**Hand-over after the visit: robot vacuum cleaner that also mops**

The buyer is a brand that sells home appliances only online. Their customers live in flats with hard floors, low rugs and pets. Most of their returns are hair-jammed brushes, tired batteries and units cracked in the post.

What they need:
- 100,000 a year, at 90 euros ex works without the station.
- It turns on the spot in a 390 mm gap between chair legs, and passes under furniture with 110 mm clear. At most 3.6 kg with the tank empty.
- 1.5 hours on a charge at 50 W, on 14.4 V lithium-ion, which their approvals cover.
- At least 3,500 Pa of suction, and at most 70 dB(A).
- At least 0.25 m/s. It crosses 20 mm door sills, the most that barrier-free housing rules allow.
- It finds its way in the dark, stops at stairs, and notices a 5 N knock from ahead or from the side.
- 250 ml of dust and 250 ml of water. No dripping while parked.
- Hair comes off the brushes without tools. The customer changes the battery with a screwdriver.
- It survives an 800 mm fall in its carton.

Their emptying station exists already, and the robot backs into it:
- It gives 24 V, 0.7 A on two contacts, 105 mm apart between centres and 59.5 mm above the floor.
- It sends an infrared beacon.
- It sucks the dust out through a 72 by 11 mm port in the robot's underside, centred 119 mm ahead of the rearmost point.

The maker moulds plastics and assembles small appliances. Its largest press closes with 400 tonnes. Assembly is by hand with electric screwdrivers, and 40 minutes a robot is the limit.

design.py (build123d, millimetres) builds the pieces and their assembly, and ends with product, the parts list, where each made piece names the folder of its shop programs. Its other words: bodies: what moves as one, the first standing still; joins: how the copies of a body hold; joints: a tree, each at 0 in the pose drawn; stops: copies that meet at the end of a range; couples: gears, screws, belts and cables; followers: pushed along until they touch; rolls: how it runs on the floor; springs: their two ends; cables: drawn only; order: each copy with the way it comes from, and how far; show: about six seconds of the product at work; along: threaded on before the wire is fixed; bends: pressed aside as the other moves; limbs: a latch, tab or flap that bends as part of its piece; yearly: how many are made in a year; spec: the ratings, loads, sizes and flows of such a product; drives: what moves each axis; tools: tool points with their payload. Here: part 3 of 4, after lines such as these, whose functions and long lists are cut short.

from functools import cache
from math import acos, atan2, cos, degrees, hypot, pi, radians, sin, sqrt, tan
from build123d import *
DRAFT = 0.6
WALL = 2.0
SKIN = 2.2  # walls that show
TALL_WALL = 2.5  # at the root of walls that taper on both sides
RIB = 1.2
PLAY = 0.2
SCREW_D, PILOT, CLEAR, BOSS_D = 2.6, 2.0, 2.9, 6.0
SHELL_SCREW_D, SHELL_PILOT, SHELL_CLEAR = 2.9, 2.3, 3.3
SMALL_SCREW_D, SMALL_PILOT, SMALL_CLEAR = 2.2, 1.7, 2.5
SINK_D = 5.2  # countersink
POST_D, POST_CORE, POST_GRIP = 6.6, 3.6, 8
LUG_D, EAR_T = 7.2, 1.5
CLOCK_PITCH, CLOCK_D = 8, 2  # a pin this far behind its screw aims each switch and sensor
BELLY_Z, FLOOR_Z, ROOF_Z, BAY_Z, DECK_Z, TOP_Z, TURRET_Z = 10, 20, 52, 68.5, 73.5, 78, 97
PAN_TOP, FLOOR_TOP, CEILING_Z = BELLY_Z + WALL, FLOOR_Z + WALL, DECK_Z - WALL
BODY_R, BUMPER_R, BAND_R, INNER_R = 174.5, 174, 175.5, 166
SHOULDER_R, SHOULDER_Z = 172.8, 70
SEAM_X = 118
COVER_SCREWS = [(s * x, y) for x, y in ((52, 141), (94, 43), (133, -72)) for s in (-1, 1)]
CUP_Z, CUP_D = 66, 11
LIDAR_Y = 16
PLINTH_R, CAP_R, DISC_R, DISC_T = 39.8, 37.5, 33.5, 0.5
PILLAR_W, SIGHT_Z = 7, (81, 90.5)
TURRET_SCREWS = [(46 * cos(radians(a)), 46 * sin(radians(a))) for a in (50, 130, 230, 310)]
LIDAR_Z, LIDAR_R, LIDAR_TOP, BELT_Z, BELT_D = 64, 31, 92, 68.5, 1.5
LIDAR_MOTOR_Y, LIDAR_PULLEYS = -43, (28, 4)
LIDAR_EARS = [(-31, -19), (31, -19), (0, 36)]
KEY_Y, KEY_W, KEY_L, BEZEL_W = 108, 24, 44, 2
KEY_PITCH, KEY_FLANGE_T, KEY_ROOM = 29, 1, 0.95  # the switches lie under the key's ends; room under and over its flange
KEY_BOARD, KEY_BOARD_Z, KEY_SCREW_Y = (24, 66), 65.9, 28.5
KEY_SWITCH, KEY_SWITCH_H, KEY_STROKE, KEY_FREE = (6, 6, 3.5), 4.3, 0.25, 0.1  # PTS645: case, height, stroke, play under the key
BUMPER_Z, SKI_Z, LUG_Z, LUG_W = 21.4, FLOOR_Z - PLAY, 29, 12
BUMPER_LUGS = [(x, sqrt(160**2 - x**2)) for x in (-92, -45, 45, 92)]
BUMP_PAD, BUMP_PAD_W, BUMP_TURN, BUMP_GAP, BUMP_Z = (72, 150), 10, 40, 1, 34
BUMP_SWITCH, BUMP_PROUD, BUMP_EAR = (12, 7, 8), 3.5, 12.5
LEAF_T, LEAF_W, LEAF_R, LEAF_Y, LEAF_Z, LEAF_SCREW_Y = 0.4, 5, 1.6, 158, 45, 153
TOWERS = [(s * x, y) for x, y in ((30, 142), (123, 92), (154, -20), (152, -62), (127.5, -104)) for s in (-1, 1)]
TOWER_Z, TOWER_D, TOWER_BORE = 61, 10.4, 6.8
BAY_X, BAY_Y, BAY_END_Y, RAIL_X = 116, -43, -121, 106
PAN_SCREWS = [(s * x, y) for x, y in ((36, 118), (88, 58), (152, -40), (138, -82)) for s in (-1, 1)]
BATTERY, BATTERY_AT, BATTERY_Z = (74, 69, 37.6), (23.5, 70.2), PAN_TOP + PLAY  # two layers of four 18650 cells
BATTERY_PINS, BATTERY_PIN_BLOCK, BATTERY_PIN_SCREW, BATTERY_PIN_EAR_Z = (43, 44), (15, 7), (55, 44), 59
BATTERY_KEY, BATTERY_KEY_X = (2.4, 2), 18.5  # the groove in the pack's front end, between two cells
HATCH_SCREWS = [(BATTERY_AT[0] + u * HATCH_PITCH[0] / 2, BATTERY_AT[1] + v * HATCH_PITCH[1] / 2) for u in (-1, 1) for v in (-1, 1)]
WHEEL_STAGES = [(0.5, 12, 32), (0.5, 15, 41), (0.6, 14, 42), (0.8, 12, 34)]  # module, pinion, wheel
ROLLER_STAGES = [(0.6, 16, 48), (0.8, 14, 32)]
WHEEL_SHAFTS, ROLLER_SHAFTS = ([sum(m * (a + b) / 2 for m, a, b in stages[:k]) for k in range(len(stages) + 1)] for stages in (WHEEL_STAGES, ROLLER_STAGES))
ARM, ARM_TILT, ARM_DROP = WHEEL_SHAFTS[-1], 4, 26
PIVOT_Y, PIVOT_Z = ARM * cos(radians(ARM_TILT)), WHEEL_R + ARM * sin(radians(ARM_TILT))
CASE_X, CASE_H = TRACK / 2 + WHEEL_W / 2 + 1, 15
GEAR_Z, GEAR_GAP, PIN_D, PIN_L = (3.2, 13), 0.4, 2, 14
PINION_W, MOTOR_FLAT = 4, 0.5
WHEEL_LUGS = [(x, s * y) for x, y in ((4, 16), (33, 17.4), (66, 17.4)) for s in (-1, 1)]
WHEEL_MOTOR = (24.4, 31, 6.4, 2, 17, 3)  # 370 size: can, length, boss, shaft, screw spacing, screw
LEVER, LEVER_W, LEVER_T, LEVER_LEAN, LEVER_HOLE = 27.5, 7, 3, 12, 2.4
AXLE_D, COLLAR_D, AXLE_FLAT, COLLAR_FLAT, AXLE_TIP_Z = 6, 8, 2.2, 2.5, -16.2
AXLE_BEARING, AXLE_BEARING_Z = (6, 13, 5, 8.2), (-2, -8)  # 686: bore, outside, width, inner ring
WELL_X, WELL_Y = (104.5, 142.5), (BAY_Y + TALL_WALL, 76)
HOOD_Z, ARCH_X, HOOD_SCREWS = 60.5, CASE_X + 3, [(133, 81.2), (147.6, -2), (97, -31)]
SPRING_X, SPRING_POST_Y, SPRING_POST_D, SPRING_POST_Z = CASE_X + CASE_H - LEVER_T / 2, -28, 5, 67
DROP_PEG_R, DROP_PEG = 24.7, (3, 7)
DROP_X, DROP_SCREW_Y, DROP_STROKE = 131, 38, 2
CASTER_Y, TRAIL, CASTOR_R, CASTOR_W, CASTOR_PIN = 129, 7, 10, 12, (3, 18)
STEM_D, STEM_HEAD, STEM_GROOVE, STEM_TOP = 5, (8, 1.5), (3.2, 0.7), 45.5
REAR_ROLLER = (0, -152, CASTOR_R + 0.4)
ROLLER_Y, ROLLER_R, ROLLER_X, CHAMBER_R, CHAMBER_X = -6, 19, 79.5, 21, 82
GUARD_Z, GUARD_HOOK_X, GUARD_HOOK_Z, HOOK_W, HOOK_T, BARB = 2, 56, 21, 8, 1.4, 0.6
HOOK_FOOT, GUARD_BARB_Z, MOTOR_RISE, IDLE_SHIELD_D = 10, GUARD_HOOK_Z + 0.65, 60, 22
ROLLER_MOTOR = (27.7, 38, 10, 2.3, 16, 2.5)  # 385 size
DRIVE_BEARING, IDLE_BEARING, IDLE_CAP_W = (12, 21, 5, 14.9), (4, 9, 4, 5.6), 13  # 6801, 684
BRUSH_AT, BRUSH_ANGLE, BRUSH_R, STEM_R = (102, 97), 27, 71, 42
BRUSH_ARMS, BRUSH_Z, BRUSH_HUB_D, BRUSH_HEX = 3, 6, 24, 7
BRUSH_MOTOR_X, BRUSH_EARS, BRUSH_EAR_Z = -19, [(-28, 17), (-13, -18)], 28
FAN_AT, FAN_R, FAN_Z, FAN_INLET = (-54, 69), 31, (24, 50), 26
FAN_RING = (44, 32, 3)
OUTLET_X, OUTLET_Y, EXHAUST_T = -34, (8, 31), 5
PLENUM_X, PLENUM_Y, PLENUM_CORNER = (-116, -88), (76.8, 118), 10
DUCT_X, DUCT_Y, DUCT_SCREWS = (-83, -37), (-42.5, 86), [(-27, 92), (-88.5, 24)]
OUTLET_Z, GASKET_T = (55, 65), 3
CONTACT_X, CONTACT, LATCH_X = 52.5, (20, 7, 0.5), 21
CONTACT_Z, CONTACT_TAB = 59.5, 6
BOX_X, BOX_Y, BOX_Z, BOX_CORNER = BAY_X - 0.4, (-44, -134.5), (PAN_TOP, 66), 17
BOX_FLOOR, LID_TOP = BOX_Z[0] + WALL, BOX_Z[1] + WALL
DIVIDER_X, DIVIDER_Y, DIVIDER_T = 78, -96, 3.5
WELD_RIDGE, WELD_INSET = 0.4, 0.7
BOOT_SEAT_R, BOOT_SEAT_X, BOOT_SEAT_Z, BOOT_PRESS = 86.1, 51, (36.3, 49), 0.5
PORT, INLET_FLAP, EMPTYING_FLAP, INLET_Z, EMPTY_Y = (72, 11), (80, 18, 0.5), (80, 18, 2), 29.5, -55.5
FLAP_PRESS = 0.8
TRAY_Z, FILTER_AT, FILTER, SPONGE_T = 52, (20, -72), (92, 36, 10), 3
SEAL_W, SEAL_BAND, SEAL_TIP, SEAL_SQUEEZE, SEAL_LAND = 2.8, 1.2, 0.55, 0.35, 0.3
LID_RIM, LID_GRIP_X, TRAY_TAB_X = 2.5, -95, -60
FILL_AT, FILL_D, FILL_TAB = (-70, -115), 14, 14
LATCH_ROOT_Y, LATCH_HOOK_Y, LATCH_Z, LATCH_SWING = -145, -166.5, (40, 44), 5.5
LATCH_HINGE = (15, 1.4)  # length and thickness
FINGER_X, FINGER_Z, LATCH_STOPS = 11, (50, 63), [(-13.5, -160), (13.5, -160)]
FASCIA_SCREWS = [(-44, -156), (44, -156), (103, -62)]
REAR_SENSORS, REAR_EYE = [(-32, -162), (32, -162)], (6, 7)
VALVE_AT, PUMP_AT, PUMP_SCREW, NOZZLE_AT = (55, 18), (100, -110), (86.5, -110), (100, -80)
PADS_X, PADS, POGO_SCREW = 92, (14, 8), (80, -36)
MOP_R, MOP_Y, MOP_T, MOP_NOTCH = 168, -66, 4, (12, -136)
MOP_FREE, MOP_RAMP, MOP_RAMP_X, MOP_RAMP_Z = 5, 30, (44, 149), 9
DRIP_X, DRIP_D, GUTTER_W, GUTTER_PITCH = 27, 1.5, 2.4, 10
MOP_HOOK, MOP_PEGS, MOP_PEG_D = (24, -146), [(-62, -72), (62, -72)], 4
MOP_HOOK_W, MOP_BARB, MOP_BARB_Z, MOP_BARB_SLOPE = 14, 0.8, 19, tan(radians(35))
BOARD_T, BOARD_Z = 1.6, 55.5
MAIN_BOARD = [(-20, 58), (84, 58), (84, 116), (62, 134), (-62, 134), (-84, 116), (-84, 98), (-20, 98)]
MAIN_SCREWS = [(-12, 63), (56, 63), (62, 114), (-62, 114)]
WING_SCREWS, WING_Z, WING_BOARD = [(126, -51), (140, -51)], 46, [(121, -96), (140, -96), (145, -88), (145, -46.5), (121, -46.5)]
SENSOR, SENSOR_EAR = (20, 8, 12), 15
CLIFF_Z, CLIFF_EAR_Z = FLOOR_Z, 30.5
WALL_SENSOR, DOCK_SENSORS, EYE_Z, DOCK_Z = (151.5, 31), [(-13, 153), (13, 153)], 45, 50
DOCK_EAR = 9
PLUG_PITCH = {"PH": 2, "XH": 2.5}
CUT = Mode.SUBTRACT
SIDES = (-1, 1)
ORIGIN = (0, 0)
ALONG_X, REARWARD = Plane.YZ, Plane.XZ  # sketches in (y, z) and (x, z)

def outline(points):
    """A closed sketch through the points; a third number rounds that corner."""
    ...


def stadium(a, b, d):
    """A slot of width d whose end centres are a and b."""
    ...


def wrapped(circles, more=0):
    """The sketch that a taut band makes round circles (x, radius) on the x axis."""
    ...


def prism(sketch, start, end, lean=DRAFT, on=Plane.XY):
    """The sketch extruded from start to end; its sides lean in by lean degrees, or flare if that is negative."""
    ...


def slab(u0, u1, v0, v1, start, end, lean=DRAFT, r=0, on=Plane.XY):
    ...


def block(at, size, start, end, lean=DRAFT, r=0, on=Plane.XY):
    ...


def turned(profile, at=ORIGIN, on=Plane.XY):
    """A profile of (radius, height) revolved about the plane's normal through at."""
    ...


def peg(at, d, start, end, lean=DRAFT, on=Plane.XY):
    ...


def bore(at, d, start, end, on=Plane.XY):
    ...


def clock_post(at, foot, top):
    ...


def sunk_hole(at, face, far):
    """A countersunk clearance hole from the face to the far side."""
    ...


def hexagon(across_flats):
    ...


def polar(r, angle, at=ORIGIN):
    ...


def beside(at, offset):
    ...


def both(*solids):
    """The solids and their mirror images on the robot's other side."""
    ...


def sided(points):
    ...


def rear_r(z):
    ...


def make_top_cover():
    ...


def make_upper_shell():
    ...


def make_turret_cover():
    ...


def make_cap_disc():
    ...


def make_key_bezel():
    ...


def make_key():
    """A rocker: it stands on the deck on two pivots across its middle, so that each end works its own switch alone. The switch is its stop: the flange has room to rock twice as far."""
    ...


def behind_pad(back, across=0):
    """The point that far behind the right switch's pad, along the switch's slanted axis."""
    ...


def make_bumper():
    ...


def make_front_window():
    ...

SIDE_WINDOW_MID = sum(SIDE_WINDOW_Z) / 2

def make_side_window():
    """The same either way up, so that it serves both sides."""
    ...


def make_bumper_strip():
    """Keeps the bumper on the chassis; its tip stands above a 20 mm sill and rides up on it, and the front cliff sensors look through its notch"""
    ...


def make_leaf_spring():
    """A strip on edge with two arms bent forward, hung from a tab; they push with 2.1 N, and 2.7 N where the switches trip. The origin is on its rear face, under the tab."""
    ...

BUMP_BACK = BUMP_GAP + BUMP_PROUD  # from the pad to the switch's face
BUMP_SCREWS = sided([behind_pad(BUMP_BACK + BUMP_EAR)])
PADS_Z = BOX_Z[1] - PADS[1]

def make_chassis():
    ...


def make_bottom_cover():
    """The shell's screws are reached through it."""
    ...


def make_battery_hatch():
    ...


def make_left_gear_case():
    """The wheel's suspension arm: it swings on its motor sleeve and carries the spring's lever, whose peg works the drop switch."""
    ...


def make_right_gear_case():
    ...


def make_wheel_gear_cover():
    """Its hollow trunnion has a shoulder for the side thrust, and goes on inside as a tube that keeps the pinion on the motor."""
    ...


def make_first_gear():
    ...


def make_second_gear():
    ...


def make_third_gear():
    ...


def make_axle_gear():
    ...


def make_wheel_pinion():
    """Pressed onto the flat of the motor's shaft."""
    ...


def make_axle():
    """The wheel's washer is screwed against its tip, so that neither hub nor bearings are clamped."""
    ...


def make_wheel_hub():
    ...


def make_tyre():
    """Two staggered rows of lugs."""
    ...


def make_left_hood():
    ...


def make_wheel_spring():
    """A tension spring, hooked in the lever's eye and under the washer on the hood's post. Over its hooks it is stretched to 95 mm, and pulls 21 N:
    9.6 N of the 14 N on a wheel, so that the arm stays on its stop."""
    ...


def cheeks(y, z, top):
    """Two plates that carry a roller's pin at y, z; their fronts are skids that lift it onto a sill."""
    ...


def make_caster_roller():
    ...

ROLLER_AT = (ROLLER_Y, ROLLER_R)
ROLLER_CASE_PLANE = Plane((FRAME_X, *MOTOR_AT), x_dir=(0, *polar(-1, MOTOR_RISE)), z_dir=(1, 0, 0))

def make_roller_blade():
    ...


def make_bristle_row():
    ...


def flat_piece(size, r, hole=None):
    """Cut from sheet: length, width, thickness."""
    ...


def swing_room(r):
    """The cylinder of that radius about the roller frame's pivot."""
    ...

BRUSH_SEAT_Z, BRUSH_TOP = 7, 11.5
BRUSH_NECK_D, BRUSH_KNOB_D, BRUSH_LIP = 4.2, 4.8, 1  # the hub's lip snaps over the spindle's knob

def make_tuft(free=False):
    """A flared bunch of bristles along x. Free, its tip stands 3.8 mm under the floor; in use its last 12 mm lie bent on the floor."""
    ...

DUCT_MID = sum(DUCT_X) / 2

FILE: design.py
def make_blower_ring():
    with BuildPart() as part:
        with BuildSketch():
            Circle(FAN_RING[0] / 2)
            Circle(FAN_RING[1] / 2, mode=CUT)
        extrude(amount=FAN_RING[2])
    return part.part


OUTLET = (DUCT_X[1] - DUCT_X[0] - 6, OUTLET_Z[1] - OUTLET_Z[0])
GASKET = (OUTLET[0] + 7, OUTLET[1] + 7, GASKET_T)
EXHAUST = [(x, y, 1) for x, y in ((PLENUM_X[1], PLENUM_Y[0] - WALL), (PLENUM_X[1], PLENUM_Y[1]), (PLENUM_X[0] - 1 + PLENUM_CORNER, PLENUM_Y[1]), (PLENUM_X[0] - 1, PLENUM_Y[1] - PLENUM_CORNER),
                                  (PLENUM_X[0] - 1, WELL_Y[1] + TALL_WALL), (1 + TALL_WALL - WELL_X[0], WELL_Y[1] + TALL_WALL), (1 + TALL_WALL - WELL_X[0], PLENUM_Y[0] - WALL))]
SPONGE = (*FILTER[:2], SPONGE_T)


def make_duct_gasket():
    return flat_piece(GASKET, 1.5, OUTLET)


def make_exhaust_foam():
    """Covers the plenum, with over three times the area of the blower's mouth."""
    with BuildPart() as part:
        extrude(outline(EXHAUST), amount=EXHAUST_T, dir=(0, 0, 1))
    return part.part


def make_sponge():
    return flat_piece(SPONGE, 2)


def make_inlet_flap():
    return flat_piece(INLET_FLAP, 2)


def make_emptying_flap():
    return flat_piece(EMPTYING_FLAP, 2)


# Drawer

BOX_WALL_X = BOX_X - PLAY
DUST = (TALL_WALL - BOX_WALL_X, DIVIDER_X, DIVIDER_Y, BOX_Y[0] - TALL_WALL)
LIDS_END_X = DIVIDER_X + 1.9
REAR_SCREWS = [(x, y + DOCK_EAR) for x, y in REAR_SENSORS]


def box_plan(more=0):
    x, (front, rear), corner = BOX_WALL_X + more, BOX_Y, BOX_CORNER + 0.6 * more
    return outline([(-x, front + more), (-x, rear - more + corner), (corner - x, rear - more), (x - corner, rear - more), (x, rear - more + corner), (x, front + more)])


def tank_plan(more=0):
    left, front, rear = DUST[0] - more, DIVIDER_Y - DIVIDER_T + more, BOX_Y[1] + TALL_WALL - more
    corner = BOX_CORNER - 1.5 + 0.6 * more
    return outline([(left, front, 3), (left, rear + corner, 3), (left + corner, rear, 3), (DIVIDER_X + more, rear, 3), (DIVIDER_X + more, front, 3)])


def dust_plan(more=0):
    left, right, rear, front = DUST
    return outline([(x, y, max(3 + more, 0.5)) for x, y in ((left - more, rear - more), (right + more, rear - more), (right + more, front + more), (left - more, front + more))])


def flare(z):
    """How far the box's rooms have widened at that height."""
    return (z - BOX_FLOOR) * tan(radians(DRAFT))


def at_mop_hook(section, width):
    """A section (outward from the right hook's middle, z), that wide along y."""
    x, y = MOP_HOOK
    return prism(outline([(x + u, z) for u, z in section]), -y - width / 2, -y + width / 2, 0, REARWARD)


def box_pockets():
    """What opens downward: the rear roller's hood, the posts' cores and the sockets for the mop's pegs."""
    return [block(REAR_ROLLER, (CASTOR_W + 0.6, 2 * CASTOR_R + 2), BOX_Z[0], 2 * CASTOR_R + 1.5), *[peg(at, POST_CORE + 0.8, BOX_Z[1] - POST_GRIP, BOX_Z[0], -DRAFT) for at in FASCIA_SCREWS],
            *[peg(at, POST_CORE, DOCK_Z - POST_GRIP, BOX_Z[0], -DRAFT) for at in REAR_SCREWS],
            *[peg(at, POST_CORE, BOX_Z[1] - 2 * WALL, BOX_Z[0], -DRAFT) for at in LATCH_STOPS], *[peg(at, MOP_PEG_D + 0.3, BOX_Z[0], BOX_Z[0] + 5.5) for at in MOP_PEGS]]


def boot_seat():
    """A hollow pad round the inlet, on which the throat boot's lip slides."""
    x, y, (floor, top), skin = BOOT_SEAT_X, BOX_Y[0], BOOT_SEAT_Z, 1.4
    with BuildPart() as part:
        add(slab(-x, x, y - 1.2, y + 9, BOX_FLOOR + 2, top))
        add([swing_room(BOOT_SEAT_R), slab(skin - x + 0.5, x - skin - 0.5, y - 2, y + 9, floor, top, -DRAFT) - swing_room(BOOT_SEAT_R + skin)], mode=CUT)
    return part.part


def flap_seat():
    """Curves down round the emptying port, and bends the flap so that it presses shut with 0.4 N."""
    root, end, z = EMPTY_Y + PORT[1] / 2, EMPTY_Y - PORT[1] / 2 - WALL, BOX_Z[0]
    with BuildSketch() as section:
        with BuildLine():
            ThreePointArc((root, z), ((root + end) / 2, z - FLAP_PRESS / 3), (end, z - FLAP_PRESS))
            Polyline((end, z - FLAP_PRESS), (end - PLAY, z), (root, z))
        make_face()
    return prism(section.sketch, -PORT[0] / 2 - 3, PORT[0] / 2 + 3, 0, ALONG_X)


def make_box():
    """Dust chamber in front, water tank behind it, and a dry channel for the pump on the right"""
    (low, top), lip = BOX_Z, rear_r(BOX_FLOOR) - SKIN - PLAY
    edge, seat = HOOK_T / 2 + PLAY, MOP_BARB_Z - 0.05
    ledge = [(edge + 3, BOX_FLOOR), (edge - 1, BOX_FLOOR), (edge - 1, seat - (MOP_BARB + 1) * MOP_BARB_SLOPE), (edge + MOP_BARB, seat), (edge + 3, seat)]
    with BuildPart() as part:
        add(slab(-BOX_X, BOX_X, -180, BOX_Y[0], low, BOX_FLOOR, 0) & bore(ORIGIN, 2 * BODY_R, low, BOX_FLOOR))
        add(prism(box_plan(), BOX_FLOOR, top))
        add([prism(dust_plan(), BOX_FLOOR, top, -DRAFT), prism(tank_plan(), BOX_FLOOR, top, -DRAFT)], mode=CUT)
        add([slab(DIVIDER_X + TALL_WALL, -DUST[0], -140, DUST[3], BOX_FLOOR, top, -DRAFT, 3), slab(100, 120, -140, BOX_Y[1] + BOX_CORNER + 1, BOX_FLOOR, top, -DRAFT)], mode=CUT)
        # ledges for the filter tray, posts, nozzle, the rear roller's hood and cheeks
        add([block((x, y), (1.8, 5), BOX_FLOOR, TRAY_Z) for x in (-98, -46, 70) for y in (DIVIDER_Y + 1, DUST[3] - 1)])
        add([*[peg(at, POST_D + 0.6, top, BOX_FLOOR, -DRAFT) for at in FASCIA_SCREWS], *[peg(at, MOP_PEG_D + 3.6, BOX_FLOOR, low + 7.2) for at in MOP_PEGS],
             peg(PUMP_SCREW, BOSS_D, BOX_FLOOR, BOX_FLOOR + 8), peg(NOZZLE_AT, 3.6, BOX_FLOOR, BOX_FLOOR + 5), block(REAR_ROLLER, (CASTOR_W + 4.8, 2 * CASTOR_R + 6), BOX_FLOOR, 2 * CASTOR_R + 3.5)])
        add(cheeks(*REAR_ROLLER[1:], low + 1))
        add([boot_seat(), flap_seat()])
        # posts and pins for the rear dock receivers
        add([peg(at, POST_D, DOCK_Z, BOX_FLOOR, -DRAFT) for at in REAR_SCREWS] + [clock_post(beside(at, (0, CLOCK_PITCH)), BOX_FLOOR, DOCK_Z) for at in REAR_SCREWS])
        add([bore(at, PILOT, DOCK_Z - POST_GRIP, DOCK_Z) for at in REAR_SCREWS], mode=CUT)
        # stops under the latch, and a lip that backs the fascia's foot
        add([peg(at, POST_D, top, BOX_FLOOR, -DRAFT) for at in LATCH_STOPS])
        add(prism(outline([(LATCH_ROOT_Y, top), polar(30, 180 + LATCH_SWING, (LATCH_ROOT_Y, top)), (LATCH_ROOT_Y - 30, top)]), -LATCH_X, LATCH_X, 0, ALONG_X), mode=CUT)
        add(turned([(lip - 1.6, BOX_FLOOR), (lip, BOX_FLOOR), (lip - PLAY, BOX_FLOOR + 3), (lip - 1.5, BOX_FLOOR + 3)]) & slab(-100, 100, -180, -130, BOX_FLOOR, BOX_FLOOR + 3))
        add(box_pockets(), mode=CUT)
        # inlet, outlet, emptying port, valve seat, notch for the contact pads, holes
        add([block((0, INLET_Z), PORT, -BOX_Y[0] - 4, 1 - DUST[3], 0, 2, REARWARD), block((DUCT_MID, BOX_Y[0] - 1), (OUTLET[0], 4), OUTLET_Z[0], top, -DRAFT), block((0, EMPTY_Y), PORT, low - FLAP_PRESS, BOX_FLOOR, 0, 2),
             bore(VALVE_AT, 4, -BOX_Y[1] - 3, 1 - BOX_Y[1], REARWARD), block((PADS_X, BOX_Y[0] - 1), (PADS[0] + PLAY, 4), PADS_Z, top, -DRAFT), bore(REAR_ROLLER[1:], CASTOR_PIN[0] - 0.06, -12, 12, ALONG_X),
             *[bore(at, PILOT, top - POST_GRIP, top) for at in FASCIA_SCREWS], bore(PUMP_SCREW, PILOT, BOX_FLOOR, BOX_FLOOR + 8), bore(NOZZLE_AT, 1.5, low, BOX_FLOOR + 5),
             *both(block(beside(MOP_HOOK, (-0.5, 0)), (HOOK_T + 1.4, MOP_HOOK_W + 0.6), low, BOX_FLOOR, 0))], mode=CUT)
        # ledges with sloping seats for the mop's barbs
        add(both(at_mop_hook(ledge, 2 * MOP_HOOK_W) & block(beside(MOP_HOOK, (edge + 1, 0)), (WALL, MOP_HOOK_W + 2), BOX_FLOOR, MOP_BARB_Z)))
    return part.part


def lid_notch():
    return block((DUCT_MID, BOX_Y[0] - 4), (OUTLET[0], 7), BOX_Z[1], BOX_Z[1] - LID_RIM, 0)


def lid_pockets():
    return [block((LID_GRIP_X, FILTER_AT[1] + s * 7.4), (20, 12), LID_TOP, LID_TOP - 8, 2, 3) for s in SIDES]


def make_dust_lid():
    """Plugs into the dust chamber and holds the filter tray down; two fingers pinch the web between its pockets"""
    top, rim = BOX_Z[1], flare(BOX_Z[1]) - SEAL_W
    with BuildPart() as part:
        add(slab(0.6 - BOX_WALL_X, LIDS_END_X, DIVIDER_Y - 1.1, BOX_Y[0] - 0.6, top, LID_TOP, 0, 1))
        add(prism(dust_plan(rim), top, top - LID_RIM, 0))
        add([prism(dust_plan(rim - RIB), top, top - LID_RIM, -1), lid_notch()], mode=CUT)
        add(block((LID_GRIP_X, FILTER_AT[1]), (23.2, 30), top, LID_TOP - 9.6, 2, 4.5))
        add([block((x, FILTER_AT[1]), (1.6, 26), top, TRAY_Z + WALL) for x in (-102, FILTER_AT[0] - 45, FILTER_AT[0] + 45)])
        add(lid_pockets(), mode=CUT)
    return part.part


def soft_rim(top, height):
    """A band on the plug's edge, and a thin lip that slants up from it and is bent in by the dust chamber's wall."""
    wall, groove = flare(top), SEAL_W - SEAL_BAND + SEAL_SQUEEZE - SEAL_TIP - PLAY
    crown = dust_plan(wall + SEAL_SQUEEZE)
    with BuildPart() as part:
        add([prism(crown, top, top - SEAL_LAND, 0), prism(crown, top - SEAL_LAND, top - WALL, 45)])
        add(prism(dust_plan(wall + SEAL_SQUEEZE - SEAL_TIP), top, top - groove, 45), mode=CUT)
        add(prism(dust_plan(wall - SEAL_W + SEAL_BAND), top, top - height, 0))
        add(prism(dust_plan(wall - SEAL_W), top, top - height, 0), mode=CUT)
    return part.part


def make_lid_seal():
    """Round the dust lid's rim, but for the outlet, which the duct's gasket seals"""
    with BuildPart() as part:
        add(soft_rim(BOX_Z[1], LID_RIM))
        add(lid_notch(), mode=CUT)
    return part.part


def fill_cup(more=0, start=LID_TOP):
    return prism(stadium(FILL_AT, beside(FILL_AT, (FILL_TAB, 0)), FILL_D + 7 + more), start, start - WALL, 5)


def make_tank_lid():
    """Welded over the tank by ultrasound: a skirt locates it, and the ridge on which it stands here melts, and lets it down onto the walls. A pinhole lets air in as the water goes"""
    top, fit = BOX_Z[1], flare(BOX_Z[1])
    foot = WELD_RIDGE * tan(radians(30)) + 0.1
    with BuildPart() as part:
        add(prism(box_plan(-0.6), top, LID_TOP, 0) & slab(-120, LIDS_END_X, -140, DIVIDER_Y - 1.3, top, LID_TOP, 0))
        add(prism(tank_plan(fit - 0.1), top, top - WALL, 1))
        add(prism(tank_plan(fit - 1.4), top, top - WALL, -1), mode=CUT)
        add(prism(tank_plan(fit + WELD_INSET + foot), top, top - WELD_RIDGE, 30) - prism(tank_plan(fit + WELD_INSET - foot), top, top - WELD_RIDGE, -30))
        add(fill_cup(3, top))
        add([fill_cup(), bore(FILL_AT, FILL_D, top - WALL, top), bore(beside(FILL_AT, (120, 0)), 1, top, LID_TOP)], mode=CUT)
    return part.part


def make_fill_plug():
    """Stops the tank's filler; a bead catches under the lid, and a tab pulls it out"""
    r, squeeze, flange = FILL_D / 2, 0.3, 1.6
    with BuildPart() as part:
        add(turned([(0, 0), (r - 1.6, 0), (r - 1.4, -4.5), (r - 0.4, -4.5), (r + 2 * squeeze, -WALL - 0.7), (r + squeeze, -WALL - PLAY), (r + squeeze, 0), (r + 2.5, 0), (r + 2.5, flange), (0, flange)]))
        add(prism(stadium(ORIGIN, (FILL_TAB, 0), 8), 0, flange, 0))
    return part.part


FILTER_Z = TRAY_Z + WALL - FILTER[2]


def tray_pocket():
    return block(FILTER_AT, (FILTER[0] - 0.9, FILTER[1] - 0.9), FILTER_Z - SPONGE_T, TRAY_Z + WALL, -DRAFT, 2)


def make_filter_tray():
    """Parts the dust from the clean air above it, squeezes the filter's soft frame, and is lifted out by its tab"""
    floor = FILTER_Z - SPONGE_T
    with BuildPart() as part:
        add(prism(dust_plan(flare(TRAY_Z + WALL) - SEAL_W), TRAY_Z, TRAY_Z + WALL, 0))
        add([block(FILTER_AT, (FILTER[0] + 3, FILTER[1] + 3), TRAY_Z, floor - 1.6, r=3.5), block((TRAY_TAB_X, FILTER_AT[1]), (20, 1.6), TRAY_Z + WALL, BOX_Z[1] - 1)])
        add(tray_pocket(), mode=CUT)
        add([block(beside(FILTER_AT, (x, 0)), (19, FILTER[1] - 6), floor - 1.6, floor, 0, 2) for x in (-33, -11, 11, 33)], mode=CUT)
    return part.part


def make_tray_seal():
    """Round the filter tray"""
    return soft_rim(TRAY_Z + WALL, WALL)


def fascia_room():
    return turned([(0, BOX_FLOOR), (rear_r(BOX_FLOOR) - SKIN, BOX_FLOOR), (rear_r(BOX_Z[1]) - SKIN, BOX_Z[1]), (0, BOX_Z[1])])


def make_fascia():
    """The drawer's piece of the rear wall. Its middle is cut free as the latch: a finger in its slot presses it down with 7 N, the spring pins and seals push the drawer off its catch, and the finger pulls."""
    slit, top = 1.2, BOX_Z[1]
    hollow = [(LATCH_ROOT_Y + 1, LID_TOP), *[(LATCH_ROOT_Y - y, top + LATCH_HINGE[1]) for y in (0, LATCH_HINGE[0])], (LATCH_ROOT_Y - LATCH_HINGE[0] - 1, LID_TOP)]
    gusset = prism(outline([(LATCH_ROOT_Y - LATCH_HINGE[0], top), (-171, top), (-171, FINGER_Z[0] - 2)]), 0, LATCH_X, 0, ALONG_X) & block((LATCH_X - 2.5, -165), (1.6, 20), top, LATCH_Z[1])
    with BuildPart() as part:
        add(turned([(0, BOX_FLOOR), (rear_r(BOX_FLOOR), BOX_FLOOR), (rear_r(LID_TOP), LID_TOP), (0, LID_TOP)]))
        add(slab(0.4 - SEAM_X, SEAM_X - 0.4, -180, BAY_END_Y - 2.5, LID_TOP, BOX_FLOOR, -DRAFT), mode=Mode.INTERSECT)
        add(fascia_room(), mode=CUT)
        # its top runs round the tank's lid and on over the pump's channel
        add(prism(box_plan(-0.4), top, LID_TOP, 0) & slab(-120, LIDS_END_X + 0.3, -140, 0, top, LID_TOP, 0), mode=CUT)
        add(slab(LIDS_END_X + 0.3, BOX_WALL_X - 0.6, BAY_END_Y - 4, BOX_Y[0] - 0.6, top, LID_TOP, 0))
        # the latch's thin hinge, hook, gussets, slits and finger slot
        add(prism(outline(hollow), -LATCH_X, LATCH_X, 0, ALONG_X), mode=CUT)
        add([prism(outline([(LATCH_HOOK_Y, LID_TOP), (LATCH_HOOK_Y, LID_TOP + 2), (LATCH_HOOK_Y + 1, LID_TOP + 2), (LATCH_HOOK_Y + 5, LID_TOP)]), -10, 10, 0, ALONG_X), *both(gusset)])
        add(both(block((LATCH_X, LATCH_ROOT_Y - 20), (slit, 40), LATCH_Z[1], LID_TOP, 0, 0.55)), mode=CUT)
        add([slab(-LATCH_X - slit / 2, LATCH_X + slit / 2, *LATCH_Z, 160, 180, 0, on=REARWARD), slab(-FINGER_X, FINGER_X, *FINGER_Z, 160, 180, 0, 3, REARWARD)], mode=CUT)
        add(both(block((CONTACT_X, CONTACT_Z), (CONTACT_TAB + 2.4, CONTACT[1] + PLAY), 155, 180, 0, on=REARWARD)) + [sunk_hole(at, LID_TOP, top) for at in FASCIA_SCREWS], mode=CUT)
        # the eyes of the rear dock receivers
        add([block((x, DOCK_Z + 4), REAR_EYE, 160, 180, 0, 2, REARWARD) for x, _ in REAR_SENSORS], mode=CUT)
    return part.part


CONTACT_BEND, CONTACT_LEG, CONTACT_FOLD = 0.5, SKIN + 0.05, 2.5


def contact_body(tab):
    """The face lies on z = 0; the tab's section (y, z) hangs from each long edge, between two reliefs."""
    length, width, t = CONTACT
    root = width / 2 - t - CONTACT_BEND
    with BuildPart() as part:
        with BuildSketch():
            RectangleRounded(length, width, 2.5)
            with Locations((0, root + 1), (0, -root - 1)):
                Rectangle(CONTACT_TAB + 2, 2, mode=CUT)
        extrude(amount=t)
        add([prism(outline([(s * y, *rest) for y, *rest in [(root - 1, 0), (root + CONTACT_BEND, 0, CONTACT_BEND), *tab, (width / 2, t, CONTACT_BEND + t), (root - 1, t)]]), -CONTACT_TAB / 2, CONTACT_TAB / 2, 0, ALONG_X) for s in SIDES])
    return part.part


def make_charging_contact():
    """Its two tabs pass through the fascia and are folded over behind it."""
    edge, t = CONTACT[1] / 2, CONTACT[2]
    return contact_body([(edge - t, -CONTACT_LEG - t, t + 0.1), (edge + CONTACT_FOLD, -CONTACT_LEG - t), (edge + CONTACT_FOLD, -CONTACT_LEG), (edge, -CONTACT_LEG, 0.1)])

def mop_plan(inset=0):
    with BuildSketch() as sketch:
        Circle(MOP_R - inset)
        add(outline([(-150 + inset, MOP_Y - inset), (150 - inset, MOP_Y - inset), (150 - inset, -180), (-150 + inset, -180)]), mode=Mode.INTERSECT)
        add(outline([(u * (MOP_NOTCH[0] + inset), y) for u, y in ((-1, MOP_NOTCH[1] + inset), (1, MOP_NOTCH[1] + inset), (1, -180), (-1, -180))]), mode=CUT)
    return sketch.sketch


MOP_TOP = MOP_T + WALL


def mop_windows():
    return both(block(beside(MOP_HOOK, (HOOK_T / 2 + 1.3, 0)), (3, MOP_HOOK_W + 2), MOP_T, MOP_BARB_Z, 0))


DRIP_HOLES = sided([(k * DRIP_X, NOZZLE_AT[1]) for k in (1, 3)])
MOP_NOSE_Y = MOP_Y + (MOP_RAMP_Z - MOP_T) / tan(radians(MOP_RAMP))


def gutters(width):
    """From the nozzle to the middle, and on by two forks, so that the way to each drip hole is equally long."""
    x, y = NOZZLE_AT
    fork, feed = y - GUTTER_PITCH, y - 2 * GUTTER_PITCH
    runs = [((x, y), (x, feed)), ((x, feed), (0, feed)), ((0, feed), (0, fork)), ((-2 * DRIP_X, fork), (2 * DRIP_X, fork))]
    runs += [((s * 2 * DRIP_X, fork), (s * 2 * DRIP_X, y)) for s in SIDES] + [DRIP_HOLES[:2], DRIP_HOLES[2:]]
    with BuildSketch() as sketch:
        for (x0, y0), (x1, y1) in runs:
            with Locations(((x0 + x1) / 2, (y0 + y1) / 2)):
                Rectangle(abs(x1 - x0) + width, abs(y1 - y0) + width)
    return sketch.sketch


def along_mop_nose(section):
    """A section (y, z) on each side of the emptying flap."""
    return both(prism(outline(section), *MOP_RAMP_X, 0, ALONG_X))


def make_mop_holder():
    """Clips under the drawer with two opposed hooks, and comes off with a pull; gutters share the water among four drip holes, and its nose is a ramp for sills"""
    nose = [(MOP_Y - 0.5, MOP_T), (MOP_Y, MOP_T), (MOP_NOSE_Y, MOP_RAMP_Z), (MOP_NOSE_Y - 0.05, MOP_RAMP_Z + 0.6), (MOP_NOSE_Y - 2.6, MOP_RAMP_Z + 0.6), (MOP_Y - 0.5, MOP_TOP - PLAY)]
    face, tip, reach = HOOK_T / 2, MOP_BARB_Z + 2.4, PLAY + MOP_BARB
    hook = [(-face - 0.15, MOP_TOP), (0.2 - face, tip), (face - 0.3, tip), (face + reach, MOP_BARB_Z), (face, MOP_BARB_Z - reach * MOP_BARB_SLOPE), (face - 0.2, MOP_TOP)]
    with BuildPart() as part:
        add(prism(mop_plan(), MOP_T, MOP_TOP + 3))
        add(prism(mop_plan(1.6), MOP_TOP, MOP_TOP + 3, 0), mode=CUT)
        add(along_mop_nose(nose))
        add([prism(gutters(GUTTER_W + 3), MOP_TOP, BOX_Z[0]), *both(*[block(at, (length, 1.4), MOP_TOP, BOX_Z[0]) for at, length in (((50, -130), 60), ((26, -157), 18))]),
             *[peg(at, MOP_PEG_D, MOP_TOP, BOX_Z[0] + 5) for at in MOP_PEGS]])
        add([prism(gutters(GUTTER_W), MOP_TOP, BOX_Z[0], -DRAFT), *[bore(at, DRIP_D, MOP_T, MOP_TOP) for at in DRIP_HOLES]], mode=CUT)
        add(mop_windows(), mode=CUT)
        add(both(at_mop_hook(hook, MOP_HOOK_W)))
    return part.part


# Circuit boards

KEY_BOARD_PLAN = [(u * KEY_BOARD[0] / 2, v * KEY_BOARD[1] / 2) for u, v in ((-1, -1), (1, -1), (1, 1), (-1, 1))]
KEY_BOARD_HOLES = [(0, s * KEY_SCREW_Y) for s in SIDES]


def board(plan, holes, d):
    with BuildPart() as part:
        extrude(outline(plan), amount=BOARD_T, dir=(0, 0, 1))
        add([bore(at, d, 0, BOARD_T) for at in holes], mode=CUT)
    return part.part


def make_main_board():
    return board(MAIN_BOARD, MAIN_SCREWS, SMALL_CLEAR)


def make_computing_board():
    return board(WING_BOARD, WING_SCREWS, CLEAR)


def make_key_board():
    return board(KEY_BOARD_PLAN, KEY_BOARD_HOLES, SMALL_CLEAR)


# Bought parts


def pan_screw(d, length, head, high, point):
    with BuildPart() as part:
        add(turned([(0, -length), (d / 2 - point / 2, -length), (d / 2, point - length), (d / 2, 0), (head / 2, 0), (head / 2, high / 2), (head / 3, high), (0, high)]))
        add([block(ORIGIN, size, high, high / 2, 10) for size in ((d, 0.7), (0.7, d))], mode=CUT)
    return part.part


def make_screw():
    return pan_screw(SCREW_D, 8, 4.9, 2.16, 2.08)


def make_small_screw():
    return pan_screw(SMALL_SCREW_D, 6, 4.2, 1.83, 1.76)


def make_shell_screw():
    return pan_screw(SHELL_SCREW_D, 9.5, 5.5, 2.41, 2.32)


def make_sunk_screw():
    """The origin is the middle of the face that it is sunk into."""
    with BuildPart() as part:
        add(turned([(0, -8), (0.5, -8), (SCREW_D / 2, -6.6), (SCREW_D / 2, (SCREW_D - SINK_D) / 2), (SINK_D / 2 - 0.1, -0.1), (0, -0.1)]))
        add([block(ORIGIN, size, 0, -0.9, 10) for size in ((SCREW_D, 0.7), (0.7, SCREW_D))], mode=CUT)
    return part.part


def ring(inside, outside, width):
    with BuildPart() as part:
        with BuildSketch():
            Circle(outside / 2)
            Circle(inside / 2, mode=CUT)
        extrude(amount=width)
    return part.part


def bearing(size):
    """Inner and outer ring."""
    inside, outside, width, shoulder = size
    return ring(inside, shoulder, width), ring(shoulder + 0.2, outside, width)


def dowel(d, length):
    return turned([(0, 0), (0.4 * d, 0), (d / 2, 0.1 * d), (d / 2, length - 0.1 * d), (0.4 * d, length), (0, length)])


def make_clip():
    with BuildPart() as part:
        add(ring(STEM_GROOVE[0], 7, 0.6))
        add(slab(0, 4, -1.35, 1.35, 0, 0.6, 0), mode=CUT)
    return part.part


def motor(size, shaft_end, encoder):
    """Can and rotor of a brushed motor, the front face on z = 0; an encoder is a Hall board on the can and a magnet disc on the tail, and its shaft has a flat."""
    can, length, boss, shaft, spacing, screw = size
    with BuildPart() as case:
        add(turned([(0, -length), (can / 2, -length, 1), (can / 2, 0, 0.8), (boss / 2, 0), (boss / 2, 1.6), (0, 1.6)]))
        if encoder:
            add([bore(ORIGIN, 8, -length - 1, -length), bore(ORIGIN, 22, -length - 2.5, -length - 1), block((-8.4, 0), (3.5, 10), -length - 2.5, -length - 6.5, 0)])
        else:
            add([bore(ORIGIN, boss, -length - 3, -length), *[block((0, s * 10), (2.8, 0.6), -length, -length - 3.5, 0) for s in SIDES]])
        add([bore(ORIGIN, shaft + 0.1, -length - 4, 2), bore(ORIGIN, can - 6, 4 - length, -5), *[bore((0, s * spacing / 2), screw, -3.5, 0) for s in SIDES]], mode=CUT)
    with BuildPart() as rotor:
        add([bore(ORIGIN, shaft, -length - (5.5 if encoder else 3), shaft_end), bore(ORIGIN, can - 7, 4.2 - length, -5.2)])
        if encoder:
            add(bore(ORIGIN, 12, -length - 6, -length - 3.5))
            add(slab(MOTOR_FLAT, shaft, -shaft, shaft, GEAR_Z[0], shaft_end, 0), mode=CUT)
    return case.part, rotor.part


def make_brush_gearmotor():
    top = FLOOR_TOP + 10
    with BuildPart() as part:
        add(prism(wrapped([(BRUSH_MOTOR_X, 13.5), (0, 15.5)]), FLOOR_TOP, top, 0))
        add([bore((BRUSH_MOTOR_X, 0), 24.4, top, top + 19), bore(ORIGIN, 14, BRUSH_TOP + 2, FLOOR_TOP), *[prism(stadium(at, (at[0], at[1] / 3), BOSS_D + 0.4), BRUSH_EAR_Z, BRUSH_EAR_Z + EAR_T, 0) for at in BRUSH_EARS]])
        add([bore(ORIGIN, 8.6, BRUSH_TOP, top - 2), *[bore(at, CLEAR, BRUSH_EAR_Z, top) for at in BRUSH_EARS], *[bore(at, BOSS_D + 0.8, FLOOR_TOP, BRUSH_EAR_Z) for at in BRUSH_EARS],
             *[bore(at, BOSS_D - 0.4, BRUSH_EAR_Z + EAR_T, top) for at in BRUSH_EARS]], mode=CUT)
    return part.part


def make_brush_spindle():
    """The side brush snaps over the knob at its end, and pulls off by hand."""
    neck, knob, catch = BRUSH_NECK_D / 2, BRUSH_KNOB_D / 2, BRUSH_SEAT_Z - BRUSH_LIP - 0.05
    with BuildPart() as part:
        add([prism(hexagon(BRUSH_HEX - 0.1), BRUSH_SEAT_Z, BRUSH_TOP + 0.5, 0), bore(ORIGIN, 8.5, BRUSH_TOP + 0.5, FLOOR_TOP + 7.9)])
        add(turned([(0, catch - 2), (1.4, catch - 2), (knob, catch - 0.8), (knob, catch - 0.4), (neck, catch), (neck, BRUSH_SEAT_Z + 1), (0, BRUSH_SEAT_Z + 1)]))
    return part.part


def make_blower():
    low, top = FAN_Z
    with BuildPart() as part:
        add([bore(ORIGIN, 2 * FAN_R, low, top), slab(OUTLET_X, 0, *OUTLET_Y, low, top, 0), bore(ORIGIN, FAN_RING[1] - 2, PAN_TOP + 1.5, low)])
        add([bore(ORIGIN, 2 * FAN_R - 3.2, low + 6, top - 1.6), slab(OUTLET_X, 0, OUTLET_Y[0] + 2.5, OUTLET_Y[1] - 2.5, low + 6, top - 2.5, 0), bore(ORIGIN, FAN_INLET, top - 2, top), bore(ORIGIN, 3.1, PAN_TOP + 4, top)], mode=CUT)
    return part.part


def make_impeller():
    low, top = FAN_Z[0] + 7, FAN_Z[1] - 3
    with BuildPart() as part:
        add([bore(ORIGIN, 3, PAN_TOP + 4.1, low), turned([(0, low), (23, low), (23, low + 1.5), (6, low + 2.5), (0, low + 9)])])
        with PolarLocations(0, 9):
            add(prism(stadium((12, 0), polar(22, -32), 1), low + 1, top, 0))
    return part.part


def make_lidar_base():
    plate = LIDAR_Z + WALL
    with BuildPart() as part:
        add(prism(wrapped([(LIDAR_MOTOR_Y, 12.5), (0, LIDAR_R)]), LIDAR_Z, plate, 0).rotate(Axis.Z, 90))
        add([*[prism(stadium(at, ORIGIN, LUG_D), LIDAR_Z, plate, 0) for at in LIDAR_EARS], peg(ORIGIN, 54, LIDAR_Z, ROOF_Z + 2, 5), bore(ORIGIN, 20, plate, plate + 9), block((14, 26), (10, 8), LIDAR_Z, LIDAR_Z - 5, 0)])
        add([*[bore(at, CLEAR, LIDAR_Z, plate) for at in LIDAR_EARS], bore((0, LIDAR_MOTOR_Y), 6, LIDAR_Z, plate)], mode=CUT)
    return part.part


def make_lidar_head():
    """With the belt's groove, the laser and the camera."""
    low, (r, _), half = LIDAR_Z + WALL + 0.5, LIDAR_PULLEYS, BELT_D / 2
    sight = sum(SIGHT_Z) / 2
    with BuildPart() as part:
        add(turned([(10.05, low), (r + 1, low), (r + 1, BELT_Z - 1.4), (r - half, BELT_Z - 0.9), (r - half, BELT_Z + 0.9), (r + 1, BELT_Z + 1.4), (LIDAR_R, DECK_Z), (LIDAR_R, LIDAR_TOP, 2), (0, LIDAR_TOP), (0, low + 8.6), (10.05, low + 8.6)]))
        add([bore((x, sight), d, -LIDAR_R - 1, -LIDAR_R + 8, REARWARD) for x, d in ((-12, 5), (12, 8))], mode=CUT)
    return part.part


def make_lidar_motor():
    with BuildPart() as part:
        add([bore(ORIGIN, 24, LIDAR_Z - 11, LIDAR_Z), bore(ORIGIN, 6, LIDAR_Z, LIDAR_Z + 1.5)])
        add(bore(ORIGIN, 2.1, LIDAR_Z - 9, LIDAR_Z + 2), mode=CUT)
    return part.part


def make_lidar_pulley():
    r, half = LIDAR_PULLEYS[1], BELT_D / 2
    return turned([(0, LIDAR_Z - 8.9), (1, LIDAR_Z - 8.9), (1, BELT_Z - 2), (r + 1, BELT_Z - 2), (r + 1, BELT_Z - 1.4), (r - half, BELT_Z - 0.9), (r - half, BELT_Z + 0.9), (r + 1, BELT_Z + 1.4), (r + 1, BELT_Z + 2), (0, BELT_Z + 2)])


def make_lidar_belt():
    path = wrapped([(LIDAR_MOTOR_Y, LIDAR_PULLEYS[1]), (0, LIDAR_PULLEYS[0])]).wire().moved(Location((0, 0, BELT_Z), (0, 0, 90)))
    with BuildPart() as part:
        with BuildSketch(Plane(path @ 0, z_dir=path % 0)):
            Circle(BELT_D / 2)
        sweep(path=path)
    return part.part


def make_battery():
    with BuildPart() as part:
        Box(*BATTERY, align=(Align.CENTER, Align.CENTER, Align.MIN))
        fillet(part.edges().filter_by(Axis.Y), 9)
        add(block((BATTERY_KEY_X, BATTERY[1] / 2), (BATTERY_KEY[0], 2 * BATTERY_KEY[1]), 0, BATTERY[2], 0), mode=CUT)
    return part.part


def make_battery_pins():
    """Five spring pins reach through the roof onto the pack's pads: two for each pole and one for the thermistor."""
    ear, low = (BATTERY_PIN_SCREW[0] - BATTERY_PINS[0], 0), ROOF_Z - WALL + 0.6
    with BuildPart() as part:
        add([block(ORIGIN, BATTERY_PIN_BLOCK, low, BATTERY_PIN_EAR_Z + EAR_T, 0, 1), prism(stadium(ORIGIN, ear, BOSS_D), BATTERY_PIN_EAR_Z, BATTERY_PIN_EAR_Z + EAR_T, 0)])
        add([bore((k * PLUG_PITCH["XH"], 0), 1.6, BATTERY_Z + BATTERY[2], low) for k in range(-2, 3)])
        add(bore(ear, CLEAR, BATTERY_PIN_EAR_Z, BATTERY_PIN_EAR_Z + EAR_T), mode=CUT)
    return part.part


def make_cliff_sensor():
    """Emitter and receiver look down from z = 0; the ear is on +x."""
    ear = CLIFF_EAR_Z - CLIFF_Z
    with BuildPart() as part:
        add([block(ORIGIN, SENSOR[:2], 0, SENSOR[2], 0, 1), prism(stadium((6, 0), (SENSOR_EAR, 0), BOSS_D), ear, ear + EAR_T, 0), block((-2, 0), (8, 4), SENSOR[2], SENSOR[2] + 3, 0)])
        add([bore((SENSOR_EAR, 0), CLEAR, ear, ear + EAR_T), *[peg((x, 0), 5, 0, 2, 20) for x in (-4.5, 4.5)]], mode=CUT)
    return part.part


def ear_holes(ear, start, end, on=Plane.XY):
    """For the screw, and for the pin behind it."""
    return [bore((0, -ear), CLEAR, start, end, on), bore((0, -ear - CLOCK_PITCH), CLOCK_D + 0.1, start, end, on)]


def make_wall_sensor():
    """It looks along +x; the ear is on -y."""
    length, high, deep = SENSOR[0], SENSOR[1], 10
    with BuildPart() as part:
        add([block(ORIGIN, (deep, length), 0, high, 0, 1), prism(stadium((0, -6), (0, -SENSOR_EAR - CLOCK_PITCH), BOSS_D), 0, EAR_T, 0), block(ORIGIN, (4, 8), high, high + 3, 0)])
        add([*ear_holes(SENSOR_EAR, 0, EAR_T), *[peg((y, high / 2), 5, deep / 2, deep / 2 - 2, 20, ALONG_X) for y in (-4.5, 4.5)]], mode=CUT)
    return part.part


def make_dock_sensor():
    with BuildPart() as part:
        add([block(ORIGIN, (10, 9), 0, 8, 0, 1), prism(stadium(ORIGIN, (0, -DOCK_EAR - CLOCK_PITCH), BOSS_D), 0, EAR_T, 0)])
        add([*ear_holes(DOCK_EAR, 0, EAR_T), block((0, 4), (3, 5), -4.5, -1, 0, on=REARWARD)], mode=CUT)
    return part.part


def switch(size, reach, proud):
    """Case and plunger of a sprung switch: the plunger points along +z out of the face z = 0, and can sink into the case."""
    with BuildPart() as case:
        add(block(ORIGIN, size[:2], -size[2], 0, 0, 0.5))
        add(bore(ORIGIN, 2.6, 0.5 - size[2], 0), mode=CUT)
    return case.part, bore(ORIGIN, 2.5, -reach, proud)


DROP_SWITCH, DROP_PROUD = (5.8, 4.6, 8), 3
DROP_FACE_Y = PIVOT_Y - DROP_PEG_R * sin(radians(ARM_DROP - LEVER_LEAN)) - DROP_PEG[0] / 2 + DROP_STROKE - DROP_PROUD


def eared_switch(size, proud, ear):
    """The same, lying on its +y side, with an ear whose hole is that far behind the face."""
    case, plunger = switch(size, 3, proud)
    with BuildPart() as part:
        add([case, slab(-2.9, 2.9, -ear - CLOCK_PITCH - 2.5, 0.5 - size[2], EAR_T - size[1] / 2, -size[1] / 2, 0, on=REARWARD)])
        add(ear_holes(ear, -5, 5, REARWARD), mode=CUT)
    return part.part, plunger


def make_speaker():
    with BuildPart() as part:
        add([prism(stadium(*sided(WING_SCREWS)[:2], 8), 0, EAR_T, 0), slab(-143, -123, -92, -55, -6, EAR_T, 0, 4), slab(-138, -128, -57, -52, 0, EAR_T, 0)])
        add([prism(stadium((-133, -83), (-133, -65), 15), EAR_T, 0, 30), *[bore(at, CLEAR, 0, EAR_T) for at in sided(WING_SCREWS)[:2]]], mode=CUT)
    return part.part


def make_pump():
    ear = PUMP_SCREW[0] - PUMP_AT[0]
    with BuildPart() as part:
        add([block(ORIGIN, (16, 20), 0, 22, 0, 2), bore(ORIGIN, 15, 22, 42), prism(stadium(ORIGIN, (ear, 0), BOSS_D), 8, 8 + EAR_T, 0)])
        add([bore((0, VALVE_AT[1] - BOX_FLOOR), 3, 10, 14, REARWARD), bore((0, 18), 3, -14, -10, REARWARD)])
        add(bore((ear, 0), CLEAR, 8, 10), mode=CUT)
    return part.part


def make_check_valve():
    return turned([(0.8, -3), (1.98, -3), (1.98, 0), (3.2, 0), (3.2, 5), (1.5, 5), (1.5, 9), (0.8, 9)])


def make_pads():
    """Eight gold pads in a block whose flanges clasp the drawer's wall; y = 0 is the wall's outer face."""
    with BuildPart() as part:
        add([slab(-PADS[0] / 2, PADS[0] / 2, -1.7, 0.1, 0, PADS[1], 0), *[slab(-PADS[0] / 2 - 1.5, PADS[0] / 2 + 1.5, *y, 0, PADS[1], 0) for y in ((0.1, 0.8), (-4.5, -1.7))]])
    return part.part


def make_spring_pins(reach):
    ear = (POGO_SCREW[0] - PADS_X, POGO_SCREW[1] - BAY_Y)
    with BuildPart() as part:
        add([slab(-PADS[0] / 2, PADS[0] / 2, 0.6, 7.5, 0, PADS[1], 0), prism(stadium(ear, (-4, ear[1]), BOSS_D), 0, EAR_T, 0)])
        add([bore((x, PADS[1] / 2 + z), 1.4, -1, reach, REARWARD) for x in (-4.5, -1.5, 1.5, 4.5) for z in (-1.5, 1.5)])
        add(bore(ear, CLEAR, 0, EAR_T), mode=CUT)
    return part.part


def make_filter():
    length, width, high = FILTER
    folds = 24
    zigzag = [((length - 3) * (k / folds - 0.5), 0.6 + (high - 2.4) * (k % 2)) for k in range(folds + 1)]
    with BuildPart() as part:
        add(flat_piece(FILTER, 2, (length - 4, width - 4)))
        add(prism(outline(zigzag + [(x, z + 1.4) for x, z in reversed(zigzag)]), 1.5 - width / 2, width / 2 - 1.5, 0, REARWARD))
    return part.part


def make_mop_cloth():
    """At its free thickness: the floor squeezes its pile by 1 mm under the holder. The wheel springs limit that load, to 4 N with the tank empty and 7 N with it full."""
    front = MOP_Y + 1
    with BuildPart() as part:
        add(prism(mop_plan(-1), 0, MOP_FREE, 0))
        add(prism(outline([(front, 0), (front, MOP_T), (front - MOP_T / tan(radians(MOP_RAMP)), 0)]), -MOP_R, MOP_R, 0, ALONG_X), mode=CUT)
    return part.part


# Places


def above(at, z, turn=0):
    return Location((*at, z), (0, 0, turn))


def below(at, z):
    return Location((*at, z), (180, 0, 0))


def facing(origin, normal, x=(1, 0, 0)):
    return Plane(origin, x_dir=x, z_dir=normal).location


def meshed(stages, shafts, last):
    """The place of each shaft in its gear case, turned so that the teeth mesh; last is the output's angle."""
    angles = [last]
    for _, small, large in reversed(stages):
        angles.insert(0, (180 - 180 / large - angles[0]) * large / small % 360)
    return [above((x, 0), 0, angle) for x, angle in zip(shafts, angles)]


def contact_place(side):
    r, slope = rear_r(CONTACT_Z), (BODY_R - SHOULDER_R) / (SHOULDER_Z - FLOOR_TOP)
    x, y = side * CONTACT_X, -sqrt(r**2 - CONTACT_X**2)
    return facing((x, y, CONTACT_Z), (x / r, y / r, slope), (-y, x, 0))


HOME = Location()
ARMS = [facing((s * CASE_X, PIVOT_Y, PIVOT_Z), (s, 0, 0), (0, *polar(-1, ARM_TILT))) for s in SIDES]
WHEEL_TRAIN, ROLLER_TRAIN = meshed(WHEEL_STAGES, WHEEL_SHAFTS, 0), meshed(ROLLER_STAGES, ROLLER_SHAFTS, 90 - MOTOR_RISE)
AXLES = [arm * WHEEL_TRAIN[-1] for arm in ARMS]
GEARBOX, ROLLER = ROLLER_CASE_PLANE.location, Location((0, *ROLLER_AT))
IDLE_END = facing((-CHAMBER_X, *ROLLER_AT), (-1, 0, 0), (0, 1, 0))
LIDAR, KEY, CASTER, FAN = above((0, LIDAR_Y), 0), above((0, KEY_Y), 0), above((0, CASTER_Y), 0), above(FAN_AT, 0)
BRUSH = above(BRUSH_AT, 0, BRUSH_ANGLE)
CASTORS = [(0, CASTER_Y - TRAIL, CASTOR_R), REAR_ROLLER]
BUMP_AXES = [(*polar(1, 90 - s * BUMP_TURN), 0) for s in SIDES]
BUMP_SWITCHES = [facing((*at, BUMP_Z + BUMP_SWITCH[1] / 2), (x, y, 0), (y, -x, 0)) for at, (x, y, _) in zip(sided([behind_pad(BUMP_BACK)]), BUMP_AXES)]
DROP_SWITCHES = [facing((s * DROP_X, DROP_FACE_Y, HOOD_Z + DROP_SWITCH[1] / 2), (0, 1, 0)) for s in SIDES]
KEY_SWITCH_Z = KEY_BOARD_Z + BOARD_T + KEY_SWITCH[2]
KEY_SWITCHES = [above((0, KEY_Y + s * KEY_PITCH / 2), KEY_SWITCH_Z) for s in SIDES]
SPRING_POSTS = sided([(SPRING_X, SPRING_POST_Y)])
INLET_Y, PADS_Y = DUST[3] + flare(INLET_Z), BOX_Y[0] - flare(PADS_Z)
WASHER_T, RING_SQUEEZE = 0.5, (FAN_RING[2] - WALL) / 2

if __name__ == "__main__":
    screw, small_screw, shell_screw, sunk_screw = make_screw(), make_small_screw(), make_shell_screw(), make_sunk_screw()
    m3x5, m3x6 = (pan_screw(3, length, 5.6, 2.4, 0.36) for length in (5, 6))
    m25x5, washer = pan_screw(2.5, 5, 5, 2.1, 0.3), ring(3.2, 7, WASHER_T)
    wheel_motor, roller_motor = motor(WHEEL_MOTOR, GEAR_Z[0] + PINION_W, True), motor(ROLLER_MOTOR, GEAR_Z[1], False)
    axle_bearing, drive_bearing, idle_bearing = bearing(AXLE_BEARING), bearing(DRIVE_BEARING), bearing(IDLE_BEARING)
    gear_pin, castor_pin = dowel(PIN_D, PIN_L), dowel(*CASTOR_PIN)
    wheel_pinion, first_gear, second_gear, third_gear, axle_gear = make_wheel_pinion(), make_first_gear(), make_second_gear(), make_third_gear(), make_axle_gear()
    wheel_cover, axle, hub, tyre, wheel_spring = make_wheel_gear_cover(), make_axle(), make_wheel_hub(), make_tyre(), make_wheel_spring()
    side_window, caster_roller, blade, bristles, tuft = make_side_window(), make_caster_roller(), make_roller_blade(), make_bristle_row(), make_tuft()
    blower_ring, contact, cliff_sensor, dock_sensor = make_blower_ring(), make_charging_contact(), make_cliff_sensor(), make_dock_sensor()
    bump_switch, bump_plunger = eared_switch(BUMP_SWITCH, BUMP_PROUD, BUMP_EAR)
    drop_switch, drop_plunger = eared_switch(DROP_SWITCH, DROP_PROUD, DROP_FACE_Y - DROP_SCREW_Y)
    key_switch, key_plunger = switch(KEY_SWITCH, KEY_SWITCH[2] - 0.5 - KEY_STROKE, KEY_SWITCH_H - KEY_SWITCH[2])
    assembly = Compound(children=[
        HOME * make_chassis(),  # Chassis-1
        HOME * make_bottom_cover(),  # Bottom cover-1
        HOME * make_battery_hatch(),  # Battery hatch-1
        HOME * make_upper_shell(),  # Upper shell-1
        HOME * make_top_cover(),  # Top cover-1
        LIDAR * make_turret_cover(),  # Turret cover-1
        above((0, LIDAR_Y), TURRET_Z - DISC_T) * make_cap_disc(),  # Cap disc-1
        KEY * make_key_bezel(),  # Key bezel-1
        KEY * make_key(),  # Key-1
        above((0, KEY_Y), KEY_BOARD_Z) * make_key_board(),  # Key board-1
        *[place * key_switch for place in KEY_SWITCHES],  # Key switch
        *[place * key_plunger for place in KEY_SWITCHES],  # Key plunger
        *[below(beside(at, (0, KEY_Y)), KEY_BOARD_Z) * small_screw for at in KEY_BOARD_HOLES],  # Key board screw
        *[below(at, CUP_Z) * screw for at in COVER_SCREWS],  # Cover screw
        *[LIDAR * above(at, DECK_Z + WALL) * sunk_screw for at in TURRET_SCREWS],  # Turret screw
        *[below(at, TOWER_Z - WALL) * shell_screw for at in TOWERS],  # Shell screw
        *[below(at, BELLY_Z) * sunk_screw for at in PAN_SCREWS + HATCH_SCREWS],  # Belly screw

        HOME * make_bumper(),  # Bumper-1
        HOME * make_front_window(),  # Front window-1
        *[Location((0, 0, SIDE_WINDOW_MID), (0, turn, 0)) * side_window for turn in (180, 0)],  # Side window
        HOME * make_bumper_strip(),  # Bumper strip-1
        *[below(at, SKI_Z - SKIN) * sunk_screw for at in BUMPER_LUGS],  # Strip screw
        above((0, LEAF_Y), LEAF_Z) * make_leaf_spring(),  # Leaf spring-1
        above((0, LEAF_SCREW_Y), LEAF_Z + LEAF_T) * screw,  # Leaf screw-1
        *[place * bump_switch for place in BUMP_SWITCHES],  # Bumper switch
        *[place * bump_plunger for place in BUMP_SWITCHES],  # Bumper plunger
        *[above(at, BUMP_Z + EAR_T) * screw for at in BUMP_SCREWS],  # Bumper switch screw

        ARMS[0] * make_left_gear_case(),  # Left gear case-1
        ARMS[1] * make_right_gear_case(),  # Right gear case-1
        *[arm * wheel_cover for arm in ARMS],  # Wheel gear cover
        *[arm * above(at, CASE_H + WALL) * sunk_screw for arm in ARMS for at in WHEEL_LUGS],  # Wheel gear screw
        *[arm * wheel_motor[0] for arm in ARMS],  # Wheel motor
        *[arm * WHEEL_TRAIN[0] * wheel_motor[1] for arm in ARMS],  # Wheel rotor
        *[arm * above((0, s * WHEEL_MOTOR[4] / 2), WALL) * m3x5 for arm in ARMS for s in SIDES],  # Wheel motor screw
        *[arm * WHEEL_TRAIN[0] * above(ORIGIN, GEAR_Z[0]) * wheel_pinion for arm in ARMS],  # Wheel pinion
        *[arm * WHEEL_TRAIN[1] * first_gear for arm in ARMS],  # First gear
        *[arm * WHEEL_TRAIN[2] * second_gear for arm in ARMS],  # Second gear
        *[arm * WHEEL_TRAIN[3] * third_gear for arm in ARMS],  # Third gear
        *[arm * above((x, 0), 1) * gear_pin for arm in ARMS for x in WHEEL_SHAFTS[1:-1]],  # Gear pin
        *[place * axle_gear for place in AXLES],  # Axle gear
        *[place * axle for place in AXLES],  # Axle
        *[place * above(ORIGIN, z) * axle_bearing[0] for place in AXLES for z in AXLE_BEARING_Z],  # Axle bearing inner
        *[place * above(ORIGIN, z) * axle_bearing[1] for place in AXLES for z in AXLE_BEARING_Z],  # Axle bearing outer
        *[place * hub for place in AXLES],  # Wheel hub
        *[place * tyre for place in AXLES],  # Tyre
        *[place * below(ORIGIN, AXLE_TIP_Z) * washer for place in AXLES],  # Wheel washer
        *[place * below(ORIGIN, AXLE_TIP_Z - WASHER_T) * m3x6 for place in AXLES],  # Wheel screw
        HOME * make_left_hood(),  # Left hood-1
